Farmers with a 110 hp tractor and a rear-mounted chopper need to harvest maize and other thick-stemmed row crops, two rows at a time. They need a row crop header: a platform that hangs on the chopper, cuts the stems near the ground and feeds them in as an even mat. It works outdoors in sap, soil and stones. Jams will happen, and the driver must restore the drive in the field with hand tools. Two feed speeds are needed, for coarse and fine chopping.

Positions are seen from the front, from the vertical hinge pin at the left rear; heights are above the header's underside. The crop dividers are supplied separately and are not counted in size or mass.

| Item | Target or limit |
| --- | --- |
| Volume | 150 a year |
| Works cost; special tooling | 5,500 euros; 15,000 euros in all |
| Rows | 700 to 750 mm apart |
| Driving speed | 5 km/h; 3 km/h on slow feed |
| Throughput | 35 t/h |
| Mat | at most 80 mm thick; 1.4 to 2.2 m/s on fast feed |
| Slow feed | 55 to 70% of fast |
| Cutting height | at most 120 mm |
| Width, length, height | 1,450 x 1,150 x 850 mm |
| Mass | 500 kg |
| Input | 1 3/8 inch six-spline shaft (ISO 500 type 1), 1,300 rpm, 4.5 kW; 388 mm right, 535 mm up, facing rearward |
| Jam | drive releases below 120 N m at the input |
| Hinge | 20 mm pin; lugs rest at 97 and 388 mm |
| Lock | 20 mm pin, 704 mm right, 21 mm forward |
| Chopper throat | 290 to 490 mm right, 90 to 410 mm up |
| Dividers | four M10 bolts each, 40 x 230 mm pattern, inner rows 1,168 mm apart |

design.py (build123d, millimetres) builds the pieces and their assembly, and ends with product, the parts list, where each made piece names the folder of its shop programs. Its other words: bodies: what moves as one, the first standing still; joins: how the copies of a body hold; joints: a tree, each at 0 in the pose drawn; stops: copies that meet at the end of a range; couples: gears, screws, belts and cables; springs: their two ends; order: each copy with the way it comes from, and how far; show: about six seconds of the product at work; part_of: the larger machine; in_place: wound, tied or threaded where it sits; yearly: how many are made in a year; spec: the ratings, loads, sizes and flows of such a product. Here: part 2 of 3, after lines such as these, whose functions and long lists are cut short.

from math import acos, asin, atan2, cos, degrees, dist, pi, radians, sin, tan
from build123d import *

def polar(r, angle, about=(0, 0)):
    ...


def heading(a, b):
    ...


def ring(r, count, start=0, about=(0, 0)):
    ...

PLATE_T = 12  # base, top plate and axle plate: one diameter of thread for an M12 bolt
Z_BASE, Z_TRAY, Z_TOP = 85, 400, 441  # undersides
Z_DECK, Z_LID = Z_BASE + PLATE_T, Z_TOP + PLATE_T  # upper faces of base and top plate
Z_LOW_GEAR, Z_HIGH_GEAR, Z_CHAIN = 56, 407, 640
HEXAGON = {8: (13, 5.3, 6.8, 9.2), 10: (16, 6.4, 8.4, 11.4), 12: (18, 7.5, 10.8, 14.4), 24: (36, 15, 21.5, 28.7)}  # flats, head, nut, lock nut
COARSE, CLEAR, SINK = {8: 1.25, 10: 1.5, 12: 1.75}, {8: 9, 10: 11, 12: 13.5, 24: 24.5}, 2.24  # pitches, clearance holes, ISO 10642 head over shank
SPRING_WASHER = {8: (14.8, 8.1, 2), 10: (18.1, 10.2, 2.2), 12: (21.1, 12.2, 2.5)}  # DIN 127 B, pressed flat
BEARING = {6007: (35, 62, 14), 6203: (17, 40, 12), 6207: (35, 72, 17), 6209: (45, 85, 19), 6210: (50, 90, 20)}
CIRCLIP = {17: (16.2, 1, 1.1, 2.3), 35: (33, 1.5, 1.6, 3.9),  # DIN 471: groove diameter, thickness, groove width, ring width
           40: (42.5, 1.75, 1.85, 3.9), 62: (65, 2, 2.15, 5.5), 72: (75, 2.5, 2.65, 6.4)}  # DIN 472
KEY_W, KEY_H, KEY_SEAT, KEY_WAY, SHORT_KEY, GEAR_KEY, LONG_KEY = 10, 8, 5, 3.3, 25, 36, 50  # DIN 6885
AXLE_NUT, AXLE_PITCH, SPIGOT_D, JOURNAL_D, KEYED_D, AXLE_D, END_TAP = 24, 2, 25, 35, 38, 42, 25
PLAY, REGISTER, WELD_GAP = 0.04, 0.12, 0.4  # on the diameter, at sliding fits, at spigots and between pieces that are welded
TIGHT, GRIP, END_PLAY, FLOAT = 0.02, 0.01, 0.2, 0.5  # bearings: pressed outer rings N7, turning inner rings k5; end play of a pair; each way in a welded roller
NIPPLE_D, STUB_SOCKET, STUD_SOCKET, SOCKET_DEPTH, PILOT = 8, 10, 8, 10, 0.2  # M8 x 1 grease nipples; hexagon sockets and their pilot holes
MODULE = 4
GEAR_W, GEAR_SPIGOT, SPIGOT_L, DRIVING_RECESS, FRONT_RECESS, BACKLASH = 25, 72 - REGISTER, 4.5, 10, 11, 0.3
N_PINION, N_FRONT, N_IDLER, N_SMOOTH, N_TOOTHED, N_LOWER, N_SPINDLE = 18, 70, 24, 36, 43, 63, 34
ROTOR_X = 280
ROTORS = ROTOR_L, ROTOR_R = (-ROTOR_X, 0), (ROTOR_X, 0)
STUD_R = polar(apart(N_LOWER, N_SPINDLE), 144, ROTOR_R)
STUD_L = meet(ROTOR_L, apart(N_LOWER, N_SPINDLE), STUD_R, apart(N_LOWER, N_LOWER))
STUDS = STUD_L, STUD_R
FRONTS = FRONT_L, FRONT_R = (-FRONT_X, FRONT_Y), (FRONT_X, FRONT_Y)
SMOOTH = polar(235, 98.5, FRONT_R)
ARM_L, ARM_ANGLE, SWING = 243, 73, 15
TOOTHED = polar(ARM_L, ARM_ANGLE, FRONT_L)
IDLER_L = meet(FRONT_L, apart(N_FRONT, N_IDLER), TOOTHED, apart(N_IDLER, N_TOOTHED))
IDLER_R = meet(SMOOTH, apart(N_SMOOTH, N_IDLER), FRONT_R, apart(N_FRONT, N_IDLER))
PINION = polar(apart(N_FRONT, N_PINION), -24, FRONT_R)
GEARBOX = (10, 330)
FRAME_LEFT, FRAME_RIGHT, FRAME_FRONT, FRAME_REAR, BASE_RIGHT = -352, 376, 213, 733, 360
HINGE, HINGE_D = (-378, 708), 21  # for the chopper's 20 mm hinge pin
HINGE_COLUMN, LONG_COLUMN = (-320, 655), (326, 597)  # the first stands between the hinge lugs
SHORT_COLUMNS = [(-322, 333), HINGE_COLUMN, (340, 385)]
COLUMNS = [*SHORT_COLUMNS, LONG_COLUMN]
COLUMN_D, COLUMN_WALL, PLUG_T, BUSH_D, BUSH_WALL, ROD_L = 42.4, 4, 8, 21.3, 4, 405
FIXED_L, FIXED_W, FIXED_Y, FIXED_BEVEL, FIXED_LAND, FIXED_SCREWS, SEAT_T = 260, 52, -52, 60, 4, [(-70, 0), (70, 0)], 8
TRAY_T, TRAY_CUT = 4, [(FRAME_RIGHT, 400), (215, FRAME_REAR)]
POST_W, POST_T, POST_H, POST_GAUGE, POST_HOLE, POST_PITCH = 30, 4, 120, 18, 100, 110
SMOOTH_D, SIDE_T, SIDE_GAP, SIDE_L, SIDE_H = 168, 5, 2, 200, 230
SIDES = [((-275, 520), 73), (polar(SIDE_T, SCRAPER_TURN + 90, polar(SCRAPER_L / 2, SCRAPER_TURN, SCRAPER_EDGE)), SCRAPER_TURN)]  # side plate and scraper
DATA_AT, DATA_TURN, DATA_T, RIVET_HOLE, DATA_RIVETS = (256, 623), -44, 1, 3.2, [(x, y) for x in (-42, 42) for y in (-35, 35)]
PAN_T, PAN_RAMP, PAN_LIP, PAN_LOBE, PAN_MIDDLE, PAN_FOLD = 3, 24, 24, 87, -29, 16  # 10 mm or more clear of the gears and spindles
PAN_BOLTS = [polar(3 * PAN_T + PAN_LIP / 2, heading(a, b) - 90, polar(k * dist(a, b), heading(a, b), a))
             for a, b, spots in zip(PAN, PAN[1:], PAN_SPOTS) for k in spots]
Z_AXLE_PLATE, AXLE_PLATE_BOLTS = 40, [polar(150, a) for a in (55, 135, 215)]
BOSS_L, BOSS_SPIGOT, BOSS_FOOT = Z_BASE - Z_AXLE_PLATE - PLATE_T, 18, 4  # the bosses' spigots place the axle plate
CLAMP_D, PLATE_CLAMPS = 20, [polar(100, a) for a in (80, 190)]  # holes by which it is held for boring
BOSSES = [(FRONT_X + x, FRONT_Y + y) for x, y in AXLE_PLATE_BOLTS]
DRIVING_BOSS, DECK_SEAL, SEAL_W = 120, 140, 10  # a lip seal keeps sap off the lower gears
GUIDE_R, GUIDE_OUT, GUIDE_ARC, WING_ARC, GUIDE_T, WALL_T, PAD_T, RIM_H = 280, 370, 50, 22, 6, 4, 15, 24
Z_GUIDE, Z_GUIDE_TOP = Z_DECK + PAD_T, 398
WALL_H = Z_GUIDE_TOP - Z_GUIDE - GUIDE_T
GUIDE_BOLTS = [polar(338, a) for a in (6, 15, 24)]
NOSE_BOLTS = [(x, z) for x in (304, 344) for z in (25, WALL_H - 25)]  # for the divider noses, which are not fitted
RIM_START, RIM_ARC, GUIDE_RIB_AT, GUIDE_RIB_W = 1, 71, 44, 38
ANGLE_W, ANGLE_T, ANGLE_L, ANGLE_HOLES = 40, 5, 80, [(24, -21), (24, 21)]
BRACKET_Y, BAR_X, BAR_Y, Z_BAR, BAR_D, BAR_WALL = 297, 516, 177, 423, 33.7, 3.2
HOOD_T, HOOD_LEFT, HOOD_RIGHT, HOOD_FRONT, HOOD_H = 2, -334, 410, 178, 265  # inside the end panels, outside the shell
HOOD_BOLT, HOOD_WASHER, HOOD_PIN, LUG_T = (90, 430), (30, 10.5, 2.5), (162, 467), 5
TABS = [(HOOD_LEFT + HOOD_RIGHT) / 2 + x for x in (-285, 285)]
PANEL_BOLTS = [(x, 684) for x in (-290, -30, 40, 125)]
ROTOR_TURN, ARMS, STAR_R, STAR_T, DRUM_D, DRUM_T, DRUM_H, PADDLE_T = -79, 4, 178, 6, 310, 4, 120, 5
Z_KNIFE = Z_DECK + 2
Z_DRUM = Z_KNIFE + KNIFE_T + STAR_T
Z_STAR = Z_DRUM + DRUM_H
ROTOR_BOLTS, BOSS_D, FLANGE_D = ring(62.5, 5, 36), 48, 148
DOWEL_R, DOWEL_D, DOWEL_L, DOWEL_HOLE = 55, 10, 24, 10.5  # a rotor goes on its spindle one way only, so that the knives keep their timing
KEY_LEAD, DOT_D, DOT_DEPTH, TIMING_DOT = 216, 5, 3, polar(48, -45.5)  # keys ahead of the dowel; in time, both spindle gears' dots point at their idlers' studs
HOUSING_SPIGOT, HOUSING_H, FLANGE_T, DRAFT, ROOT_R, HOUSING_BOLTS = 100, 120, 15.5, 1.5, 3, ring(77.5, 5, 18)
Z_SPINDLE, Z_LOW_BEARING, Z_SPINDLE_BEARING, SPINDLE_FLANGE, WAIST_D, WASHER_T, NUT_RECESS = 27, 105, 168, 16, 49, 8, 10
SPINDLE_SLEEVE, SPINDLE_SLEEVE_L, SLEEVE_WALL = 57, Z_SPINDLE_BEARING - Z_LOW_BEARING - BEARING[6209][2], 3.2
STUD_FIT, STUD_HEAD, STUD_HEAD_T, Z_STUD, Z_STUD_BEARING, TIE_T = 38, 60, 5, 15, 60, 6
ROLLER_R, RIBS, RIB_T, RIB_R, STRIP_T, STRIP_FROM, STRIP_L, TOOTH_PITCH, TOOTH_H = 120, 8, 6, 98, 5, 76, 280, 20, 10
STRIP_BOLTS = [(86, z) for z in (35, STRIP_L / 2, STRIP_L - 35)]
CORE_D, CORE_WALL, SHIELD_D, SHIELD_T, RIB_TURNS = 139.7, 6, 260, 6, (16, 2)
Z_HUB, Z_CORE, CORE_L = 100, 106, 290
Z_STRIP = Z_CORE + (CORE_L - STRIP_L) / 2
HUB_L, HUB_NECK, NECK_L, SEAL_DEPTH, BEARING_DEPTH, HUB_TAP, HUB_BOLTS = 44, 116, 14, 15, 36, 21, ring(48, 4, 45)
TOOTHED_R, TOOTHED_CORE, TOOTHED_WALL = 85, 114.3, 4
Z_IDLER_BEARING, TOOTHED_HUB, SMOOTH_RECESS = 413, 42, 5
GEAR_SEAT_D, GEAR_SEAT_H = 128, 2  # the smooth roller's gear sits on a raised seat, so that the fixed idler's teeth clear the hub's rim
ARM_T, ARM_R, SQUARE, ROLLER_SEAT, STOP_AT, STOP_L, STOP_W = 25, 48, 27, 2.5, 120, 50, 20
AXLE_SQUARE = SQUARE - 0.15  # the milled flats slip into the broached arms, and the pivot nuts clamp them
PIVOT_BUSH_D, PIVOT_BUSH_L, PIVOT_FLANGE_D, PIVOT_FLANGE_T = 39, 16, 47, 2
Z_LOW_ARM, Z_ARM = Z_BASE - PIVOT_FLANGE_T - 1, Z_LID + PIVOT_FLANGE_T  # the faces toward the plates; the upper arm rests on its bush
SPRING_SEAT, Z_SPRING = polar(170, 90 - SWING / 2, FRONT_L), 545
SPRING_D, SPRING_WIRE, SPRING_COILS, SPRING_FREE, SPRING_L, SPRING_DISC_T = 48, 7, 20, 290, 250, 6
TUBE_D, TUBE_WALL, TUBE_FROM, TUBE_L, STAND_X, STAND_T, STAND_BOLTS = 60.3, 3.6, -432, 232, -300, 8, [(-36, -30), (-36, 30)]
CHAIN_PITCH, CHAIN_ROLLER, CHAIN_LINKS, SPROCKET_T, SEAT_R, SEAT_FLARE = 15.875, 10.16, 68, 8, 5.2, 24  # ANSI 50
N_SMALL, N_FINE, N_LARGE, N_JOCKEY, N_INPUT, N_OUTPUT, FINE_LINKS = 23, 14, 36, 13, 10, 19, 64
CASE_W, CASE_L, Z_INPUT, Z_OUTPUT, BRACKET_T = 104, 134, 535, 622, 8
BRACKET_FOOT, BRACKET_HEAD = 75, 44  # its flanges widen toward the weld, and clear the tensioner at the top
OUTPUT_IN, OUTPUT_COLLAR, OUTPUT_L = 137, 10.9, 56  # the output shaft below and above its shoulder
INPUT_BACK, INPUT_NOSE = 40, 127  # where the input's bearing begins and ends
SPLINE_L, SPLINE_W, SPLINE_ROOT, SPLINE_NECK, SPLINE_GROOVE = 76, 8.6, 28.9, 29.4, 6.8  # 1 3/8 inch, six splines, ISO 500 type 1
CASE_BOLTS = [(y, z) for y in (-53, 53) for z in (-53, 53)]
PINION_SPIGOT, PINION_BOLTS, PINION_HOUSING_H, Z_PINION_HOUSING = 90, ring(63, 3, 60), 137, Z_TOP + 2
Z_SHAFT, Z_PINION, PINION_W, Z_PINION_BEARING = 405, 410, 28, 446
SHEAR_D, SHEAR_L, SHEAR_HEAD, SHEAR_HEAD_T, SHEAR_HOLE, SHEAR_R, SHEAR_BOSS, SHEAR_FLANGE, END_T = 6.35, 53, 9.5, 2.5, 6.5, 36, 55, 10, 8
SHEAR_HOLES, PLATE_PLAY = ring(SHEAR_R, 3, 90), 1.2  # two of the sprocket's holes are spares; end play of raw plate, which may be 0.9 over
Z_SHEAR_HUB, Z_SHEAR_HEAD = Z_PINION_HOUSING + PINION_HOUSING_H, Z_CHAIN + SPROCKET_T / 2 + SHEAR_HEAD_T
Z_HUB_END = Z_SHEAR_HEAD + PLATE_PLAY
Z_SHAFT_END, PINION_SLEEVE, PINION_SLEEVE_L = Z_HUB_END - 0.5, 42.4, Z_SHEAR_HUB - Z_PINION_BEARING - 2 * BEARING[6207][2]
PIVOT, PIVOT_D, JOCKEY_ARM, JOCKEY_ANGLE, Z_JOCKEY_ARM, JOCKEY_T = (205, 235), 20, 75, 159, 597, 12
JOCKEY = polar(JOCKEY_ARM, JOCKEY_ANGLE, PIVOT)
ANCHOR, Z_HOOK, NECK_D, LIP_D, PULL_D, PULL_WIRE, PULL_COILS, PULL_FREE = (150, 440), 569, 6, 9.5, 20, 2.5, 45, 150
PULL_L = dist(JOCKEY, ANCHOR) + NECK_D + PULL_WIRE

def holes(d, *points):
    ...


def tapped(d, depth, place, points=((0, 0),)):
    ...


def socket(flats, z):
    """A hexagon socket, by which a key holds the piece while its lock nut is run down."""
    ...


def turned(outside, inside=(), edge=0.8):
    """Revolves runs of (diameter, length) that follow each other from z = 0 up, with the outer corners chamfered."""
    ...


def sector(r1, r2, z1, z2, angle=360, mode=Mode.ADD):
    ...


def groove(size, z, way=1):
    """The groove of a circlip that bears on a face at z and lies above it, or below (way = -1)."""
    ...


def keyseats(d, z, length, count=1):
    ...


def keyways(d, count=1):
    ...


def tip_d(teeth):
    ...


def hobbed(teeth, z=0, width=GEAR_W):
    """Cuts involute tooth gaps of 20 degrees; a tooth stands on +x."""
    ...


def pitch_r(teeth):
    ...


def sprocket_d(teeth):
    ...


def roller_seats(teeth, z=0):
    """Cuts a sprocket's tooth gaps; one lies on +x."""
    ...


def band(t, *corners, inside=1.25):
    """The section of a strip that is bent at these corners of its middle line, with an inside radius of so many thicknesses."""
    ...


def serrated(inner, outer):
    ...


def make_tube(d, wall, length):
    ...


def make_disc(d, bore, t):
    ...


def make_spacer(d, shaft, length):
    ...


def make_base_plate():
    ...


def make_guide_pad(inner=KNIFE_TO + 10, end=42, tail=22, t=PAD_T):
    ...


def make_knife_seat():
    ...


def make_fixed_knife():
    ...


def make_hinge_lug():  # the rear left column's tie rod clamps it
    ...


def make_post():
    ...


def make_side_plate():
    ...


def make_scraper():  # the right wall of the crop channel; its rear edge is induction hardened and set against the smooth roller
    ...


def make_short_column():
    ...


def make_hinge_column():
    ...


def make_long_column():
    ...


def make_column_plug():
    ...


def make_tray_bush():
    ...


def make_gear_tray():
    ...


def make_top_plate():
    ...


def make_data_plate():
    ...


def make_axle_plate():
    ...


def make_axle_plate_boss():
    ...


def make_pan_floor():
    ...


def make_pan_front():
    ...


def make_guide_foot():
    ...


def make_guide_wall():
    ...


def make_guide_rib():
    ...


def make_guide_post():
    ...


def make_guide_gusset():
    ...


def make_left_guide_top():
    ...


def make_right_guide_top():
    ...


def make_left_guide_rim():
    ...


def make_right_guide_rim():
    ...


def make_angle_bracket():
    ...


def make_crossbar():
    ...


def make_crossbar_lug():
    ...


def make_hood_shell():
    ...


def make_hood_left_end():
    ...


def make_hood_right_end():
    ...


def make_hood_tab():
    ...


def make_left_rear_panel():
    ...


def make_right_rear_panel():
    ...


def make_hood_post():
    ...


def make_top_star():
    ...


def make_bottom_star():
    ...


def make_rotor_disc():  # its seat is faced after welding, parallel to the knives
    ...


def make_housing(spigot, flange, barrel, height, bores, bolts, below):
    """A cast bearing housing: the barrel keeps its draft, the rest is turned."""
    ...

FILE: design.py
def make_idler_stud():
    collar = PLATE_T - STUD_HEAD_T - 0.5
    with BuildPart() as stud:
        turned([(AXLE_NUT, Z_STUD_BEARING + 1 - Z_STUD), (JOURNAL_D, Z_BASE - Z_STUD_BEARING - 0.5), (STUD_FIT + 0.06, collar), (STUD_HEAD, STUD_HEAD_T)])
    return stud.part


def make_stud_spacer():
    return make_spacer(46, JOURNAL_D, Z_BASE - Z_STUD_BEARING - BEARING[6207][2])

def make_tie_plate():
    with BuildPart() as plate:
        with BuildSketch():
            SlotCenterToCenter(dist(*STUDS), 80)
            holes(CLEAR[24], *ring(dist(*STUDS) / 2, 2))
        extrude(amount=TIE_T)
    return plate.part


def make_shaft_washer():
    return make_disc(46, CLEAR[24], WASHER_T)


# Feed rollers
def make_roller_core():
    return make_tube(CORE_D, CORE_WALL, CORE_L)


def make_smooth_drum():
    return make_tube(SMOOTH_D, CORE_WALL, CORE_L)


def make_roller_hub(d=CORE_D, seat=0):
    body = [(HUB_NECK, NECK_L), (d - 2 * CORE_WALL - WELD_GAP, HUB_L - NECK_L - seat)]
    with BuildPart() as hub:
        turned([*body, (GEAR_SEAT_D, seat)] if seat else body, [(63, HUB_L - BEARING_DEPTH), (72 - TIGHT, BEARING_DEPTH)])
        tapped(12, HUB_TAP, Pos(0, 0, HUB_L), HUB_BOLTS)
    return hub.part


def make_smooth_hub():
    return make_roller_hub(SMOOTH_D, GEAR_SEAT_H)


def make_roller_shield():
    return make_disc(SHIELD_D, CORE_D - 2 * CORE_WALL, SHIELD_T)


def make_roller_rib():
    with BuildPart() as rib:
        with BuildSketch():
            Polygon((CORE_D / 2, 0), (RIB_R, 0), (RIB_R, STRIP_L), (CORE_D / 2, STRIP_L), align=None)
            holes(CLEAR[8], *STRIP_BOLTS)
        extrude(amount=RIB_T)
    return rib.part


def make_serrated_strip():
    with BuildPart() as strip:
        with BuildSketch():
            serrated(STRIP_FROM, ROLLER_R)
            holes(CLEAR[8], *STRIP_BOLTS)
        extrude(amount=STRIP_T)
    return strip.part


SHORT_THREAD, LONG_THREAD, ROCK_JOURNAL = 37, 40, PIVOT_BUSH_L + 2
HELD_END = [(AXLE_NUT, SHORT_THREAD), (SPIGOT_D - PLAY / 2, PLATE_T / 2)]  # of an axle that the plates hold
ROCK_END = [(AXLE_NUT, LONG_THREAD), (JOURNAL_D - PLAY, ARM_T - 1 + ROCK_JOURNAL)]  # of the one that carries the swing arms
Z_LEFT_AXLE, HELD_L = Z_LOW_ARM - ARM_T + 1 - LONG_THREAD, SHORT_THREAD + PLATE_T / 2
SQUARES = Z_LOW_ARM - ARM_T + 1 - Z_LEFT_AXLE, Z_ARM - Z_LEFT_AXLE  # where they begin


def make_axle(foot, head, end):
    """It runs from the height foot to head between its two ends. The lower bearing locates the roller, the upper one floats."""
    low, high, tail = Z_HUB + BEARING_DEPTH - foot, Z_HIGH_GEAR - BEARING_DEPTH - foot, sum(length for _, length in end)
    with BuildPart() as axle:
        turned([*end, (JOURNAL_D, low), (AXLE_D, high - FLOAT - low), (JOURNAL_D, head - foot - high + FLOAT), *end[::-1]])
        groove(35, tail + low - BEARING[6207][2], -1)
        groove(35, tail + high + BEARING[6207][2] + FLOAT)
    return axle.part


def make_left_axle():  # it rocks in bushes, and its squares keep the two swing arms in step
    with BuildPart() as axle:
        add(make_axle(Z_LOW_ARM + ROCK_JOURNAL, Z_ARM - ROCK_JOURNAL, ROCK_END))
        with BuildSketch(*[Plane.XY.offset(z) for z in SQUARES]):
            Circle(JOURNAL_D)
            Rectangle(AXLE_SQUARE, AXLE_SQUARE, mode=Mode.SUBTRACT)
        extrude(amount=ARM_T - 1, mode=Mode.SUBTRACT)
    return axle.part


def make_right_axle():
    return make_axle(Z_AXLE_PLATE + PLATE_T, Z_TOP, HELD_END)


def make_smooth_axle():
    return make_axle(Z_DECK, Z_TOP, HELD_END)


Z_ROLLER_BEARINGS = Z_LOW_ARM - ROLLER_SEAT - BEARING[6207][2], Z_ARM + ROLLER_SEAT  # of the toothed roller
Z_ROLLER_SHAFT, Z_ROLLER_KEY = Z_ROLLER_BEARINGS[0] + 1 - LONG_THREAD, Z_HIGH_GEAR + TOOTHED_HUB / 2


def make_toothed_shaft():
    low, high, width, seat = *Z_ROLLER_BEARINGS, BEARING[6207][2], TOOTHED_HUB - 1
    with BuildPart() as shaft:
        turned([(AXLE_NUT, LONG_THREAD), (JOURNAL_D + GRIP, width - 1), (45, Z_HIGH_GEAR - low - width), (KEYED_D - PLAY / 2, seat),
                (JOURNAL_D + GRIP, high + width - 1 - Z_HIGH_GEAR - seat), (AXLE_NUT, LONG_THREAD)])
        keyseats(KEYED_D, Z_ROLLER_KEY - Z_ROLLER_SHAFT, GEAR_KEY, 2)
    return shaft.part


def make_toothed_core():
    return make_tube(TOOTHED_CORE, TOOTHED_WALL, STRIP_L)


def make_toothed_disc():
    return make_disc(2 * TOOTHED_R, 45 + WELD_GAP, Z_CORE - Z_HUB)


def make_toothed_rib():
    with BuildPart() as rib:
        with BuildSketch():
            serrated(TOOTHED_CORE / 2, TOOTHED_R)
        extrude(amount=RIB_T)
    return rib.part


def make_gear_spacer():
    return make_spacer(46, JOURNAL_D, Z_ROLLER_BEARINGS[1] - Z_HIGH_GEAR - TOOTHED_HUB)


# Upper gears
def make_roller_gear(teeth, inside):
    with BuildPart() as gear:
        turned([(GEAR_SPIGOT, SPIGOT_L), (tip_d(teeth), GEAR_W)], inside)
        with Locations(*HUB_BOLTS):
            Hole(CLEAR[12] / 2)
        hobbed(teeth, SPIGOT_L)
    return gear.part


def make_front_gear():
    return make_roller_gear(N_FRONT, [(44, SPIGOT_L + GEAR_W - FRONT_RECESS), (236, FRONT_RECESS)])


def make_smooth_gear():
    return make_roller_gear(N_SMOOTH, [(44, SPIGOT_L + GEAR_W - SMOOTH_RECESS), (122, SMOOTH_RECESS)])


def make_toothed_gear():
    with BuildPart() as gear:
        turned([(tip_d(N_TOOTHED), GEAR_W), (62, TOOTHED_HUB - GEAR_W)], [(KEYED_D, TOOTHED_HUB)])
        keyways(KEYED_D, 2)
        hobbed(N_TOOTHED)
    return gear.part


UPPER_SEAT = Z_IDLER_BEARING - Z_HIGH_GEAR + BEARING[6007][2]


def make_upper_idler():
    with BuildPart() as gear:
        turned([(tip_d(N_IDLER), GEAR_W)], [(62 - TIGHT, UPPER_SEAT), (55, GEAR_W - UPPER_SEAT)])
        groove(62, Z_IDLER_BEARING - Z_HIGH_GEAR, -1)
        hobbed(N_IDLER)
    return gear.part

def make_stub(shoulder, plate):
    with BuildPart() as stub:
        turned([(JOURNAL_D, 5 + BEARING[6007][2]), (AXLE_D, shoulder - Z_IDLER_BEARING - BEARING[6007][2]), (SPIGOT_D - PLAY / 2, plate - 5), (AXLE_NUT, SHORT_THREAD)])
        groove(35, 5, -1)
        socket(STUB_SOCKET, shoulder + plate + SHORT_THREAD - Z_IDLER_BEARING)
    return stub.part


def make_fixed_stub():
    return make_stub(Z_TOP, PLATE_T)


def make_swing_stub():
    return make_stub(Z_ARM, ARM_T)


def make_pinion():
    with BuildPart() as gear:
        turned([(tip_d(N_PINION), PINION_W)], [(JOURNAL_D, PINION_W)])
        keyways(JOURNAL_D, 2)
        hobbed(N_PINION, 0, PINION_W)
    return gear.part


# Swing arms and spring; each arm lies along +x from its pivot
ARM_IDLER = polar(dist(FRONT_L, IDLER_L), heading(FRONT_L, IDLER_L) - ARM_ANGLE)
ARM_CLAMPS = [(85, 10), (165, -15)]  # holes by which the upper arm is held for boring


def make_upper_arm():  # its bearing locates the toothed roller
    _, d, width = BEARING[6207]
    with BuildPart() as arm:
        with BuildSketch():
            Polygon((0, 0), (ARM_L, 0), ARM_IDLER, align=None)
            offset(amount=ARM_R)
            holes(SPIGOT_D, ARM_IDLER)
            holes(CLAMP_D, *ARM_CLAMPS)
            Rectangle(SQUARE, SQUARE, mode=Mode.SUBTRACT)
        extrude(amount=ARM_T)
        with Locations((ARM_L, 0, ARM_T)):
            CounterBoreHole(d / 2 - 4, d / 2, ARM_T - ROLLER_SEAT)
        with Locations((ARM_L, 0, ROLLER_SEAT + width)):
            Cylinder(CIRCLIP[d][0] / 2, CIRCLIP[d][2], align=(Align.CENTER, Align.CENTER, Align.MIN), mode=Mode.SUBTRACT)
    return arm.part


def make_lower_arm():  # its bearing floats in a plain bore
    with BuildPart() as arm:
        with BuildSketch():
            SlotCenterPoint((ARM_L / 2, 0), (0, 0), 2 * ARM_R)
            holes(BEARING[6207][1], (ARM_L, 0))
            Rectangle(SQUARE, SQUARE, mode=Mode.SUBTRACT)
        extrude(amount=ARM_T)
    return arm.part


def make_stop_block():
    with BuildPart() as block:
        Box(STOP_L, STOP_W, STOP_W, align=(Align.CENTER, Align.MIN, Align.MIN))
    return block.part


def make_spring_seat():
    with BuildPart() as seat:
        with BuildSketch():
            Circle(28)
            Rectangle(56, Z_SPRING - Z_ARM - ARM_T, align=(Align.CENTER, Align.MAX))
            holes(12 + WELD_GAP, (0, 0))
        extrude(amount=PLATE_T)
    return seat.part


def make_spring_peg():
    with BuildPart() as peg:
        turned([(24, 12), (12, PLATE_T + 5)], edge=2)
    return peg.part


def make_spring_stand():
    height = Z_SPRING - Z_LID
    with BuildPart() as stand:
        with BuildSketch(Plane.XZ):
            band(STAND_T, (-52, STAND_T / 2), (0, STAND_T / 2), (0, height + 44), inside=2)
        extrude(amount=48, both=True)
        with Locations(*STAND_BOLTS):
            Hole(CLEAR[10] / 2)
        with Locations(Plane.YZ * Pos(0, height)):
            Hole((TUBE_D + WELD_GAP) / 2)
    return stand.part


def make_spring_tube():
    return make_tube(TUBE_D, TUBE_WALL, TUBE_L)


def make_spring_cap():  # tapped for the jack screw
    return make_disc(TUBE_D - 2 * TUBE_WALL - WELD_GAP, 12, PLATE_T)


def make_spring_disc():
    with BuildPart() as disc:
        Cylinder(TUBE_D / 2 - TUBE_WALL - 0.5, SPRING_DISC_T, align=(Align.CENTER, Align.CENTER, Align.MIN))
    return disc.part


def make_roller_spring():
    return make_tube(SPRING_D, SPRING_WIRE, SPRING_L)

# Input drive
def make_gearbox_bracket():
    middle, half, height = BRACKET_T / 2, CASE_L / 2 + 13, Z_INPUT - Z_LID + CASE_L / 2
    with BuildPart() as bracket:
        with BuildSketch():
            band(BRACKET_T, (BRACKET_FOOT, -half), (middle, -half), (middle, half), (BRACKET_FOOT, half))
        extrude(amount=height)
        with BuildSketch(Plane.XZ):
            Polygon((BRACKET_FOOT, 3 * BRACKET_T), (BRACKET_FOOT, height), (BRACKET_HEAD, height), align=None)
        extrude(amount=CASE_L, both=True, mode=Mode.SUBTRACT)
        with Locations(*[Plane.YZ * Pos(y, Z_INPUT - Z_LID + z) for y, z in CASE_BOLTS]):
            Hole(CLEAR[10] / 2)
    return bracket.part


def make_pinion_housing():
    bores = [(72 - TIGHT, 0, Z_PINION_BEARING + BEARING[6207][2] + END_PLAY - Z_PINION_HOUSING), (63, 0, PINION_HOUSING_H), (72 - TIGHT, PINION_HOUSING_H - BEARING[6207][2], PINION_HOUSING_H)]
    return make_housing(PINION_SPIGOT, 152, 90, PINION_HOUSING_H, bores, PINION_BOLTS, Z_LID - Z_PINION_HOUSING)


Z_PINION_KEY, Z_HUB_KEY, SHEAR_FACE = Z_PINION + PINION_W / 2, (Z_SHEAR_HUB + Z_HUB_END) / 2, Z_CHAIN - SPROCKET_T / 2 - Z_SHEAR_HUB


def make_pinion_shaft():
    collar = Z_PINION + PINION_W
    with BuildPart() as shaft:
        turned([(JOURNAL_D - PLAY / 2, collar - Z_SHAFT), (44, Z_PINION_BEARING - collar), (JOURNAL_D + GRIP, Z_SHEAR_HUB - Z_PINION_BEARING), (JOURNAL_D - PLAY, Z_SHAFT_END - Z_SHEAR_HUB)])
        groove(35, Z_PINION - Z_SHAFT, -1)
        keyseats(JOURNAL_D, Z_PINION_KEY - Z_SHAFT, SHORT_KEY, 2)
        keyseats(JOURNAL_D, Z_HUB_KEY - Z_SHAFT, LONG_KEY)
        tapped(10, END_TAP, Pos(0, 0, Z_SHAFT_END - Z_SHAFT))
    return shaft.part


def make_pinion_sleeve():  # clamped between the inner rings
    return make_tube(PINION_SLEEVE, SLEEVE_WALL, PINION_SLEEVE_L)


def make_shear_hub():  # the stump of a sheared pin is punched through the flange and falls out beside the neck
    length = Z_HUB_END - Z_SHEAR_HUB
    with BuildPart() as hub:
        turned([(46, 3), (56, SHEAR_FACE - SHEAR_FLANGE - 3), (90, SHEAR_FLANGE), (SHEAR_BOSS - 2 * PLAY, length - SHEAR_FACE)], [(JOURNAL_D, length)], edge=0.5)
        keyways(JOURNAL_D)
        with Locations((*SHEAR_HOLES[0], SHEAR_FACE)):
            Hole(SHEAR_HOLE / 2)
    return hub.part


def make_shear_pin():  # it drops in by hand, and the retaining disc keeps its head down
    with BuildPart() as pin:
        Cylinder(SHEAR_D / 2, SHEAR_L, align=(Align.CENTER, Align.CENTER, Align.MAX))
        Cylinder(SHEAR_HEAD / 2, SHEAR_HEAD_T, align=(Align.CENTER, Align.CENTER, Align.MAX))
    return pin.part


def make_large_sprocket():
    with BuildPart() as sprocket:
        with BuildSketch():
            Circle(sprocket_d(N_LARGE) / 2)
            holes(SHEAR_BOSS, (0, 0))
            holes(SHEAR_HOLE, *SHEAR_HOLES)
        extrude(amount=SPROCKET_T)
        roller_seats(N_LARGE)
    return sprocket.part


def make_retaining_disc():
    return make_disc(90, CLEAR[10], END_T)


def make_end_washer():
    return make_disc(46, CLEAR[10], END_T)


SMALL_HUB, JOCKEY_HUB, JOCKEY_RIM, JOCKEY_LIP, JOCKEY_BORE = Z_CHAIN - SPROCKET_T / 2 - Z_OUTPUT, 5, 8, 3, 40 - TIGHT
JOCKEY_L = JOCKEY_HUB + SPROCKET_T + JOCKEY_RIM


def make_small_sprocket():  # turned over on its shaft, with four links out of the chain, it gives the fine cut
    hub, fine = 54, OUTPUT_L - SMALL_HUB - SPROCKET_T
    with BuildPart() as sprocket:
        turned([(hub, SMALL_HUB), (sprocket_d(N_SMALL), SPROCKET_T), (sprocket_d(N_FINE), fine - SMALL_HUB), (hub, SMALL_HUB)], [(JOURNAL_D, OUTPUT_L)])
        sector(hub / 2, sprocket_d(N_FINE), SMALL_HUB + SPROCKET_T + 1, fine, mode=Mode.SUBTRACT)  # room for the chain's plates
        keyways(JOURNAL_D)
        roller_seats(N_SMALL, SMALL_HUB)
        roller_seats(N_FINE, fine)
    return sprocket.part


def make_tensioner_sprocket():
    with BuildPart() as sprocket:
        turned([(49, JOCKEY_HUB), (sprocket_d(N_JOCKEY), SPROCKET_T), (49, JOCKEY_RIM)], [(34, JOCKEY_LIP), (JOCKEY_BORE, JOCKEY_L - JOCKEY_LIP)], edge=0.5)
        groove(40, JOCKEY_LIP + BEARING[6203][2])
        roller_seats(N_JOCKEY, JOCKEY_HUB)
    return sprocket.part


def make_tensioner_post():
    height = Z_JOCKEY_ARM - Z_LID
    with BuildPart() as post:
        turned([(30, height), (PIVOT_D - 2 * PLAY, JOCKEY_T + PLATE_PLAY)], edge=0.5)
        tapped(10, END_TAP, Pos(0, 0, height + JOCKEY_T + PLATE_PLAY))
    return post.part


def make_tensioner_arm():
    with BuildPart() as arm:
        with BuildSketch():
            SlotCenterPoint((JOCKEY_ARM / 2, 0), (0, 0), 44)
            holes(PIVOT_D, (0, 0))
            holes(12.5, (JOCKEY_ARM, 0))
        extrude(amount=JOCKEY_T)
    return arm.part


Z_JOCKEY_STUD, Z_JOCKEY_BEARING = Z_HOOK - 6, Z_CHAIN - BEARING[6203][2] / 2


def make_tensioner_stud():
    shoulder = Z_JOCKEY_ARM + JOCKEY_T
    with BuildPart() as stud:
        turned([(LIP_D, 16), (12, shoulder - Z_JOCKEY_STUD - 16), (24, Z_JOCKEY_BEARING - shoulder), (17, BEARING[6203][2] + 4)], edge=0.5)
        sector(NECK_D / 2, LIP_D, 4, 8, mode=Mode.SUBTRACT)  # neck for the spring's hook
        groove(17, Z_JOCKEY_BEARING + BEARING[6203][2] - Z_JOCKEY_STUD)
        socket(STUD_SOCKET, Z_JOCKEY_BEARING + BEARING[6203][2] + 4 - Z_JOCKEY_STUD)
    return stud.part


def make_spring_anchor():
    with BuildPart() as anchor:
        turned([(16, Z_HOOK - 12 - Z_LID), (LIP_D, 18)], edge=0.5)
        sector(NECK_D / 2, LIP_D, Z_HOOK - 2 - Z_LID, Z_HOOK + 2 - Z_LID, mode=Mode.SUBTRACT)  # neck for the spring's hook
    return anchor.part


def make_tensioner_spring():
    return make_tube(PULL_D, PULL_WIRE, PULL_L)


# Bought parts
def make_bolt(d, length):
    with BuildPart() as bolt:
        with BuildSketch():
            RegularPolygon(HEXAGON[d][0] / 2, 6, major_radius=False)
        extrude(amount=HEXAGON[d][1])
        Cylinder(d / 2, length, align=(Align.CENTER, Align.CENTER, Align.MAX))
    return bolt.part


def make_locked_bolt(d, length):
    """A bolt that stands on its spring washer."""
    return Pos(0, 0, SPRING_WASHER[d][2]) * make_bolt(d, length)


def make_nut(d):
    with BuildPart() as nut:
        with BuildSketch():
            RegularPolygon(HEXAGON[d][0] / 2, 6, major_radius=False)
            holes(d, (0, 0))
        extrude(amount=HEXAGON[d][2])
    return nut.part


def make_lock_nut(d):
    flats, _, height, overall = HEXAGON[d]
    with BuildPart() as nut:
        with BuildSketch():
            RegularPolygon(flats / 2, 6, major_radius=False)
        extrude(amount=height)
        Cylinder(0.45 * flats, overall, align=(Align.CENTER, Align.CENTER, Align.MIN))
        Hole(d / 2)
    return nut.part


def make_countersunk_screw(d, length):
    with BuildPart() as screw:
        Cone(d / 2, SINK * d / 2, (SINK - 1) * d / 2, align=(Align.CENTER, Align.CENTER, Align.MAX))
        Cylinder(d / 2, length, align=(Align.CENTER, Align.CENTER, Align.MAX))
        with BuildSketch():
            RegularPolygon((d - 4) / 2, 6, major_radius=False)
        extrude(amount=-0.36 * d, mode=Mode.SUBTRACT)
    return screw.part


def make_tie_rod():
    with BuildPart() as rod:
        Cylinder(6, ROD_L, align=(Align.CENTER, Align.CENTER, Align.MAX))
    return rod.part


def make_dowel():
    with BuildPart() as dowel:
        turned([(DOWEL_D, DOWEL_L)], edge=1)
    return dowel.part


def make_rivet():
    with BuildPart() as rivet:
        Cylinder(1.5, PLATE_T + DATA_T, align=(Align.CENTER, Align.CENTER, Align.MAX))
        with Locations(Pos(0, 0, 0), Pos(0, 0, -PLATE_T - DATA_T) * Rot(180, 0, 0)):
            Cone(2.6, 1, 1.8, align=(Align.CENTER, Align.CENTER, Align.MIN))
    return rivet.part


def make_bearing_ring(number, outer):
    bore, d, width = BEARING[number]
    land, play = bore + 0.32 * (d - bore), 0.1 * outer
    race = [(land + play, width / 3 + play / 2), (land - 3 + play, width / 3 - play), (land + play, width / 3 + play / 2)]
    with BuildPart() as part:
        turned([(d, width)] if outer else race, race if outer else [(bore, width)], edge=0.5)
    return part.part


def make_pivot_bush():
    with BuildPart() as bush:
        turned([(PIVOT_FLANGE_D, PIVOT_FLANGE_T), (PIVOT_BUSH_D, PIVOT_BUSH_L - PIVOT_FLANGE_T)], [(JOURNAL_D, PIVOT_BUSH_L)], edge=0.5)
    return bush.part


def make_seal(shaft, d):
    with BuildPart() as seal:
        with BuildSketch(Plane.XZ):
            r, big = shaft / 2, d / 2
            Polygon((r + 2, 0), (big, 0), (big, SEAL_W), (big - 3, SEAL_W), (big - 3, 3), (r + 4, 3), (r + 4, 9), (r + 2, 9), (r, 7), (r + 2, 3), align=None)
        revolve(axis=Axis.Z)
    return seal.part


def make_circlip(size):
    floor, t, _, width = CIRCLIP[size]
    edge = floor + (2 * width if floor < size else -2 * width)
    with BuildPart() as clip:
        add(make_disc(max(floor, edge), min(floor, edge), t))
        Box(size / 7, size, 2 * t, align=(Align.CENTER, Align.MAX, Align.CENTER), mode=Mode.SUBTRACT)
    return clip.part


def make_key(length):
    with BuildPart() as key:
        with BuildSketch():
            SlotOverall(length, KEY_W)
        extrude(amount=KEY_H)
        chamfer(key.edges().group_by(Axis.Z)[0] + key.edges().group_by(Axis.Z)[-1], 0.5)
    return key.part


def make_grease_nipple():
    with BuildPart() as nipple:
        with BuildSketch():
            RegularPolygon(4.5, 6, major_radius=False)
        extrude(amount=3)
        with BuildSketch(Plane.XZ):
            Polygon((0, -5.5), (4, -5.5), (4, 3), (2.45, 4.4), (2.45, 5.8), (3.25, 6.8), (3.25, 7.9), (1.6, 10.5), (0, 10.5), align=None)
        revolve(axis=Axis.Z)
    return nipple.part


def bevel_wheel(teeth, mate, apex, width=0.3):
    """A straight bevel wheel of module 4 with a tooth toward +x."""
    cone, far = Rot(0, degrees(atan2(teeth, mate)), 0), MODULE * dist((teeth, 0), (0, mate)) / 2
    flank = [(-5.5, 2.9), (-1, 2.9), (3.2, 1)]
    sections = [cone * Face(Wire.make_polygon([Vector(x, y, far) * k for x, y in flank + [(x, -y) for x, y in flank[::-1]]])) for k in (1 - width, 1)]
    root = (cone * Pos(-5, 0, far)).position
    with Locations(apex * Pos(0, 0, root.Z)):
        Cone(root.X * (1 - width), root.X, root.Z * width, align=(Align.CENTER, Align.CENTER, Align.MAX))
    add([apex * Rot(0, 0, 360 * k / teeth) * Solid.make_loft([s.outer_wire() for s in sections]) for k in range(teeth)])


def make_gearbox_case():
    with BuildPart() as case:
        Box(CASE_W, CASE_L, CASE_L)
        fillet(case.edges().filter_by(Axis.X), 12)
        Cylinder(44, CASE_L + 18)
        with Locations(Plane.XZ):
            Cylinder(42, INPUT_NOSE, align=(Align.CENTER, Align.CENTER, Align.MAX))
        Sphere(46, mode=Mode.SUBTRACT)
        with Locations((0, 0, CASE_L)):
            Hole(JOURNAL_D / 2 + 0.05, CASE_L + 50)
        with Locations(Plane.XZ.offset(-INPUT_NOSE / 2)):
            Cylinder(JOURNAL_D / 2 + 0.05, INPUT_NOSE, mode=Mode.SUBTRACT)
        with Locations(*[Plane.YZ * Pos(p) for p in CASE_BOLTS]):
            Hole(CLEAR[10] / 2)
    return case.part


def make_gearbox_output():
    with BuildPart() as shaft:
        turned([(JOURNAL_D, OUTPUT_IN - OUTPUT_COLLAR), (46, OUTPUT_COLLAR), (JOURNAL_D - PLAY, OUTPUT_L - 0.5)], edge=0.5)
        keyseats(JOURNAL_D, OUTPUT_IN + OUTPUT_L / 2, LONG_KEY)
        tapped(10, END_TAP, Pos(0, 0, OUTPUT_IN + OUTPUT_L - 0.5))
        bevel_wheel(N_OUTPUT, N_INPUT, Pos(0, 0, OUTPUT_IN + Z_INPUT - Z_OUTPUT) * Rot(180, 0, 0))
    return shaft.part


def make_gearbox_input():  # the chopper's rotor shaft turns it at about 1,300 rpm
    shoulder = INPUT_NOSE + 8 - INPUT_BACK
    with BuildPart() as shaft:
        turned([(JOURNAL_D, shoulder), (SPLINE_ROOT, SPLINE_L)], edge=0.5)
        bevel_wheel(N_INPUT, N_OUTPUT, Pos(0, 0, -INPUT_BACK))
        with BuildSketch(Plane.XY.offset(shoulder)):
            with PolarLocations(0, 3):
                Rectangle(36, SPLINE_W)
            Circle(34.9 / 2, mode=Mode.INTERSECT)
        extrude(amount=SPLINE_L - 2)
        with Locations((0, 0, shoulder + SPLINE_L / 2)):  # groove for the yoke's locking pin
            Torus(SPLINE_NECK / 2 + SPLINE_GROOVE, SPLINE_GROOVE, mode=Mode.SUBTRACT)
    return shaft.part


SPROCKETS = [(PINION, N_LARGE, 1), (GEARBOX, N_SMALL, 1), (JOCKEY, N_JOCKEY, -1)]  # in the chain's order, and the way each turns


def chain_pins():
    """The pins, a pitch apart, from where the chain meets the large sprocket."""
    wheels = [(centre, way * pitch_r(teeth), way * teeth) for centre, teeth, way in SPROCKETS]
    pairs = list(zip(wheels, wheels[1:] + wheels))
    runs = [heading(a, b) - degrees(asin((rb - ra) / dist(a, b))) for (a, ra, _), (b, rb, _) in pairs]
    pins, done = [], 0
    for ((a, ra, teeth), (b, rb, _)), come, go in zip(pairs, runs[-1:] + runs, runs):
        wrap = (go - come) * teeth / 360 % abs(teeth)
        while len(pins) < done + wrap:
            pins.append(polar(ra, come - 90 + (len(pins) - done) * 360 / teeth, a))
        start, done = polar(ra, go - 90, a), done + wrap
        run = dist(start, polar(rb, go - 90, b)) / CHAIN_PITCH
        while len(pins) < min(done + run, CHAIN_LINKS):
            pins.append(polar((len(pins) - done) * CHAIN_PITCH, go, start))
        done += run
    return pins


def make_chain():
    pins = chain_pins()
    with BuildPart() as chain:
        with BuildSketch(Plane.XY.offset(4.8), Plane.XY.offset(-8.8)):
            with Locations(*pins):
                Circle(7)
            with Locations(*[Location(a, heading(a, b)) for a, b in zip(pins, pins[1:] + pins)]):
                Rectangle(CHAIN_PITCH, 10, align=(Align.MIN, Align.CENTER))
        extrude(amount=4)
        with Locations(*pins):
            Cylinder(CHAIN_ROLLER / 2, 9.6)
    return chain.part


# Places
OVER, ALONG_X, ALONG_Y = Rot(180, 0, 0), Rot(0, 90, 0), Rot(-90, 0, 0)

TO_LEFT, TO_FRONT = ALONG_X * OVER, ALONG_Y * OVER


def at(point, z, turn=0):
    return Location((*point, z), (0, 0, turn))


def mesh(a, teeth_a, turn, b, teeth_b):
    """How far gear b is turned where it meshes with gear a."""
    return heading(b, a) + 180 / teeth_b - (turn - heading(a, b)) * teeth_a / teeth_b


LARGE_TURN, SMALL_TURN, JOCKEY_TURN = [heading(centre, min(chain_pins(), key=lambda p: abs(dist(p, centre) - pitch_r(teeth)))) for centre, teeth, _ in SPROCKETS]
INPUT_TURN = 90 + 180 / N_INPUT + (SMALL_TURN - 90) * N_OUTPUT / N_INPUT
RIGHT_TURN = mesh(PINION, N_PINION, LARGE_TURN, FRONT_R, N_FRONT)
LEFT_TURN = mesh(FRONT_R, N_FRONT, RIGHT_TURN, FRONT_L, N_FRONT)
IDLER_TURNS = mesh(FRONT_L, N_FRONT, LEFT_TURN, IDLER_L, N_IDLER), mesh(FRONT_R, N_FRONT, RIGHT_TURN, IDLER_R, N_IDLER)
TOOTHED_TURN = mesh(IDLER_L, N_IDLER, IDLER_TURNS[0], TOOTHED, N_TOOTHED)
SMOOTH_TURN = mesh(IDLER_R, N_IDLER, IDLER_TURNS[1], SMOOTH, N_SMOOTH)
STUD_L_TURN = mesh(ROTOR_L, N_SPINDLE, ROTOR_TURN + KEY_LEAD, STUD_L, N_LOWER)
STUD_R_TURN = mesh(STUD_L, N_LOWER, STUD_L_TURN, STUD_R, N_LOWER)
DRIVING_TURN = mesh(STUD_R, N_LOWER, STUD_R_TURN, FRONT_R, N_LOWER)
# The right spindle meshes at the tooth that brings it nearest the left one's phase, so that the knives pass 25 mm apart.
OUT_OF_STEP = (mesh(STUD_R, N_LOWER, STUD_R_TURN, ROTOR_R, N_SPINDLE) - ROTOR_TURN - KEY_LEAD + 180 / N_SPINDLE) % (360 / N_SPINDLE) - 180 / N_SPINDLE
ROTOR_TURNS = ROTOR_TURN, ROTOR_TURN + OUT_OF_STEP
SPINDLES = [at(centre, 0, turn + KEY_LEAD) for centre, turn in zip(ROTORS, ROTOR_TURNS)]
ROLLERS = [*FRONTS, SMOOTH]
LOW_HUBS = [at(centre, Z_HUB, turn) for centre, turn in zip(ROLLERS, (0, DRIVING_TURN, 0))]
HIGH_HUBS = [at(centre, Z_HIGH_GEAR, turn) for centre, turn in zip(ROLLERS, (LEFT_TURN, RIGHT_TURN, SMOOTH_TURN))]
HUBS = [hub for low, high in zip(LOW_HUBS, HIGH_HUBS) for hub in (low, high * OVER)]
SWING_ARMS = at(FRONT_L, Z_LOW_ARM, ARM_ANGLE) * OVER, at(FRONT_L, Z_ARM, ARM_ANGLE)
ROLLER_SEATS = [arm * Pos(ARM_L, 0, ROLLER_SEAT) for arm in SWING_ARMS]
STOPS = [at(FRONT_L, Z_LID, ARM_ANGLE + 180) * Pos(-STOP_AT, ARM_R), at(FRONT_L, Z_LID, heading(FRONT_L, IDLER_L) + SWING) * Pos(STOP_AT, ARM_R),
         at(FRONT_L, Z_BASE - STOP_W, ARM_ANGLE + SWING) * Pos(STOP_AT, ARM_R)]  # shut; open, above and below

# The front rollers' ribs, with x outward, y up and z clockwise as seen from above, each with the turn that brings z to the side that leads
RIB_PLACES = [(at(centre, Z_STRIP, turn + 360 * k / RIBS) * TO_FRONT, lead) for centre, turn, lead in zip(FRONTS, RIB_TURNS, (OVER, Pos())) for k in range(RIBS)]
STRIP_SPOTS = [rib * Pos(p) * lead for rib, lead in RIB_PLACES for p in STRIP_BOLTS]
TRAY_ANGLES = [at((FRAME_LEFT, BRACKET_Y), Z_GUIDE_TOP - ANGLE_T, 180), at((FRAME_RIGHT, BRACKET_Y), Z_GUIDE_TOP - ANGLE_T)]
BAR_ANGLES = [at((-BAR_X, BAR_Y), Z_GUIDE_TOP + GUIDE_T, 180), at((BAR_X, BAR_Y), Z_GUIDE_TOP + GUIDE_T)]
ANGLE_SPOTS = [angle * Pos(p) for angle in (*TRAY_ANGLES, *[a * Pos(0, 0, -GUIDE_T) for a in BAR_ANGLES]) for p in ANGLE_HOLES]
GUIDE_SPOTS = [(side * (ROTOR_X + x), y) for side in (-1, 1) for x, y in GUIDE_BOLTS]
NOSE_SPOTS = [Pos(side * (ROTOR_X + x), 0, Z_GUIDE + GUIDE_T + z) for side in (-1, 1) for x, z in NOSE_BOLTS]
SIDE_SPOTS = [at(centre, Z_DECK, turn) * Pos(side * POST_PITCH / 2, 0, 0) for centre, turn in SIDES for side in (-1, 1)]
CASE_SPOTS = [Pos(GEARBOX[0], GEARBOX[1] + y, Z_INPUT + z) for y, z in CASE_BOLTS]
KNIVES = [at(centre, Z_KNIFE, turn + 360 * k / ARMS) for centre, turn in zip(ROTORS, ROTOR_TURNS) for k in range(ARMS)]
SPRING_AXIS = Pos(0, SPRING_SEAT[1], Z_SPRING)
HOOKS = [polar(side * (NECK_D + PULL_WIRE) / 2, heading(JOCKEY, ANCHOR), p) for side, p in ((-1, JOCKEY), (1, ANCHOR))]


def guides(z, height):
    return [at(ROTOR_L, z + height) * Rot(0, 180, 0), at(ROTOR_R, z)]


def rotors(z, height):
    return [at(ROTOR_L, z, ROTOR_TURNS[0]), at(ROTOR_R, z + height, ROTOR_TURNS[1]) * OVER]


def each(piece, places):
    return [place * piece for place in places]


if __name__ == "__main__":
    nut = {d: make_lock_nut(d) for d in HEXAGON}
    m10x25 = make_bolt(10, 25)
    inner, outer = [{number: make_bearing_ring(number, ring_) for number in BEARING} for ring_ in (False, True)]
    seats = {
        6207: [*[hub * Pos(0, 0, BEARING_DEPTH - BEARING[6207][2]) for hub in HUBS], *ROLLER_SEATS, *[at(p, Z_STUD_BEARING) for p in STUDS],
               at(PINION, Z_PINION_BEARING), at(PINION, Z_SHEAR_HUB - BEARING[6207][2])],
        6209: [at(p, Z_LOW_BEARING) for p in ROTORS], 6210: [at(p, Z_SPINDLE_BEARING) for p in ROTORS],
        6007: [at(p, Z_IDLER_BEARING) for p in (IDLER_L, IDLER_R)], 6203: [at(JOCKEY, Z_JOCKEY_BEARING)]}
    roller_washers = [seat * Pos(0, 0, BEARING[6207][2]) for seat in ROLLER_SEATS]
    pivot_washers = [arm * Pos(0, 0, ARM_T) for arm in SWING_ARMS]
    pinion, output = at(PINION, 0, LARGE_TURN), at(GEARBOX, 0, SMALL_TURN)
    toothed = at(TOOTHED, 0, TOOTHED_TURN)
    sides = [at(centre, Z_DECK + SIDE_GAP, turn) * TO_FRONT for centre, turn in SIDES]
    hubs = [hub * Pos(0, 0, HUB_L) * OVER for hub in HUBS]
    column_ends = [(Z_DECK, Z_TRAY), (Z_DECK + PLATE_T, Z_TRAY - PLATE_T), (Z_DECK, Z_TRAY), (Z_DECK, Z_TOP)]
    end_washers = [at(GEARBOX, Z_OUTPUT + OUTPUT_L), at(PIVOT, Z_JOCKEY_ARM + JOCKEY_T + PLATE_PLAY)]
    # Bolts in tapped holes, each on a spring washer
    rotor_bolts = [spindle * Pos(*p, Z_STAR) for spindle in SPINDLES for p in ROTOR_BOLTS]
    housing_bolts = [at(centre, Z_DECK + FLANGE_T) * Pos(p) for centre in ROTORS for p in HOUSING_BOLTS]
    driving_bolts = [at(FRONT_R, Z_LOW_GEAR + DRIVING_RECESS, DRIVING_TURN) * Pos(p) * OVER for p in HUB_BOLTS]
    gear_bolts = [hub * Pos(*p, GEAR_W - recess) for hub, recess in zip(HIGH_HUBS, (FRONT_RECESS, FRONT_RECESS, SMOOTH_RECESS)) for p in HUB_BOLTS]
    pinion_bolts = [at(PINION, Z_LID + FLANGE_T) * Pos(p) for p in PINION_BOLTS]
    end_bolts = [place * Pos(0, 0, END_T) for place in (*end_washers, at(PINION, Z_HUB_END))]
    plate_bolts = [at(p, Z_AXLE_PLATE) * OVER for p in BOSSES]
    stand_bolts = [Pos(STAND_X, SPRING_SEAT[1], Z_LID + STAND_T) * Pos(p) for p in STAND_BOLTS]
    panel_bolts = [at(p, Z_LID + HOOD_T) for p in PANEL_BOLTS]
    pan_bolts, hood_bolt = [at(p, Z_BASE - PAN_T) * OVER for p in PAN_BOLTS], at(HOOD_BOLT, Z_LID + HOOD_H + HOOD_WASHER[2])
    assembly = Compound(children=[
        Pos(0, 0, Z_BASE) * make_base_plate(),  # Base plate-1
        *each(make_guide_pad(), guides(Z_DECK, PAD_T)),  # Guide pad
        Pos(0, FIXED_Y, Z_BASE - SEAT_T) * make_knife_seat(),  # Knife seat-1
        Pos(0, FIXED_Y, Z_BASE) * make_fixed_knife(),  # Fixed knife-1
        *each(make_countersunk_screw(10, 35), [Pos(x, FIXED_Y, Z_DECK) for x, _ in FIXED_SCREWS]),  # Fixed knife screw
        *each(nut[10], [Pos(x, FIXED_Y, Z_BASE - SEAT_T) * OVER for x, _ in FIXED_SCREWS]),  # Fixed knife nut
        *each(make_hinge_lug(), [at(HINGE, Z_DECK), at(HINGE, Z_TRAY - PLATE_T)]),  # Hinge lug
        *each(make_post(), [spot * Pos(-POST_GAUGE, 0) for spot in SIDE_SPOTS]),  # Post
        sides[0] * make_side_plate(),  # Side plate-1
        sides[1] * make_scraper(),  # Scraper-1
        *each(make_bolt(8, 20), [spot * Pos(0, -SIDE_T, POST_HOLE) * TO_FRONT for spot in SIDE_SPOTS]),  # Side plate bolt
        *each(nut[8], [spot * Pos(0, POST_T, POST_HOLE) * ALONG_Y for spot in SIDE_SPOTS]),  # Side plate nut
        *each(make_short_column(), [at(p, Z_DECK) for p in SHORT_COLUMNS if p != HINGE_COLUMN]),  # Short column
        at(HINGE_COLUMN, Z_DECK + PLATE_T) * make_hinge_column(),  # Hinge column-1
        at(LONG_COLUMN, Z_DECK) * make_long_column(),  # Long column-1
        *each(make_column_plug(), [at(p, z) for p, (foot, top) in zip(COLUMNS, column_ends) for z in (foot, top - PLUG_T)]),  # Column plug
        *each(make_tie_rod(), [at(p, (Z_BASE + Z_LID + ROD_L) / 2) for p in COLUMNS]),  # Tie rod
        *each(nut[12], [at(p, Z_BASE) * OVER for p in COLUMNS] + [at(p, Z_LID) for p in COLUMNS]),  # Tie rod nut
        Pos(0, 0, Z_TRAY) * make_gear_tray(),  # Gear tray-1
        *each(make_tray_bush(), [at(p, Z_TRAY + TRAY_T) for p in SHORT_COLUMNS]),  # Tray bush
        Pos(0, 0, Z_TOP) * make_top_plate(),  # Top plate-1
        at(DATA_AT, Z_LID, DATA_TURN) * make_data_plate(),  # Data plate-1
        *each(make_rivet(), [at(DATA_AT, Z_LID + DATA_T, DATA_TURN) * Pos(p) for p in DATA_RIVETS]),  # Rivet
        at(FRONT_R, Z_AXLE_PLATE) * make_axle_plate(),  # Axle plate-1
        *each(make_axle_plate_boss(), [at(p, Z_BASE - BOSS_L - BOSS_FOOT) for p in BOSSES]),  # Axle plate boss
        *each(make_locked_bolt(10, 30), plate_bolts),  # Axle plate bolt
        Pos() * make_pan_floor(),  # Pan floor-1
        Pos() * make_pan_front(),  # Pan front-1
        *each(make_locked_bolt(8, 16), pan_bolts),  # Pan bolt

        *each(make_guide_foot(), guides(Z_GUIDE, GUIDE_T)),  # Guide foot
        *each(make_guide_wall(), guides(Z_GUIDE + GUIDE_T, WALL_H)),  # Guide wall
        *each(make_guide_rib(), [guide * Rot(0, 0, GUIDE_RIB_AT) * Pos(GUIDE_R + WALL_T, 0) for guide in guides(Z_GUIDE + GUIDE_T, WALL_H)]),  # Guide rib
        *each(make_guide_post(), guides(Z_GUIDE + GUIDE_T, WALL_H)),  # Guide post
        *each(make_guide_gusset(), [at(polar(GUIDE_R + WALL_T, 180 - GUIDE_ARC, ROTOR_L), Z_GUIDE_TOP, 90 - GUIDE_ARC) * TO_FRONT, at(polar(GUIDE_R, GUIDE_ARC, ROTOR_R), Z_GUIDE_TOP, 90 + GUIDE_ARC) * TO_FRONT]),  # Guide gusset
        guides(Z_GUIDE_TOP, GUIDE_T)[0] * make_left_guide_top(),  # Left guide top-1
        guides(Z_GUIDE_TOP, GUIDE_T)[1] * make_right_guide_top(),  # Right guide top-1
        guides(Z_GUIDE_TOP - RIM_H, RIM_H)[0] * make_left_guide_rim(),  # Left guide rim-1
        at(ROTOR_R, Z_GUIDE_TOP - RIM_H, RIM_START) * make_right_guide_rim(),  # Right guide rim-1
        *each(make_bolt(12, 50), [at(p, Z_BASE) * OVER for p in GUIDE_SPOTS]),  # Guide bolt
        *each(nut[12], [at(p, Z_GUIDE + GUIDE_T) for p in GUIDE_SPOTS]),  # Guide nut
        *each(m10x25, [spot * TO_FRONT for spot in NOSE_SPOTS]),  # Nose bolt
        *each(nut[10], [spot * Pos(0, WALL_T) * ALONG_Y for spot in NOSE_SPOTS]),  # Nose nut
        *each(make_angle_bracket(), TRAY_ANGLES + BAR_ANGLES),  # Angle bracket
        *each(m10x25, [spot * Pos(0, 0, GUIDE_T + ANGLE_T) for spot in ANGLE_SPOTS]),  # Bracket bolt
        *each(nut[10], [spot * OVER for spot in ANGLE_SPOTS]),  # Bracket nut
        Pos(-BAR_X, BAR_Y, Z_BAR) * ALONG_X * make_crossbar(),  # Crossbar-1
        *each(make_crossbar_lug(), [Pos(x - LUG_T, *HOOD_PIN) * Plane.YZ.location for x in TABS]),  # Crossbar lug

        Pos(0, 0, Z_LID) * make_hood_shell(),  # Hood shell-1
        Pos(0, 0, Z_LID) * make_hood_left_end(),  # Hood left end-1
        Pos(0, 0, Z_LID) * make_hood_right_end(),  # Hood right end-1
        *each(make_hood_tab(), [Pos(x, *HOOD_PIN) * Plane.YZ.location for x in TABS]),  # Hood tab
        *each(m10x25, [Pos(x + LUG_T, *HOOD_PIN) * ALONG_X for x in TABS]),  # Tab bolt
        *each(nut[10], [Pos(x - LUG_T, *HOOD_PIN) * TO_LEFT for x in TABS]),  # Tab nut
        at(HOOD_BOLT, Z_LID) * make_hood_post(),  # Hood post-1
        at(HOOD_BOLT, Z_LID + HOOD_H) * make_disc(*HOOD_WASHER),  # Hood washer-1
        hood_bolt * make_locked_bolt(10, 25),  # Hood bolt-1
        Pos(0, 0, Z_LID) * make_left_rear_panel(),  # Left rear panel-1
        Pos(0, 0, Z_LID) * make_right_rear_panel(),  # Right rear panel-1
        *each(make_locked_bolt(8, 16), panel_bolts),  # Panel bolt

        *each(make_top_star(), rotors(Z_STAR, STAR_T)),  # Top star
        *each(make_bottom_star(), rotors(Z_DRUM - STAR_T, STAR_T)),  # Bottom star

        *each(make_rotor_disc(), [at(centre, Z_STAR, turn) * OVER for centre, turn in zip(ROTORS, ROTOR_TURNS)]),  # Rotor disc
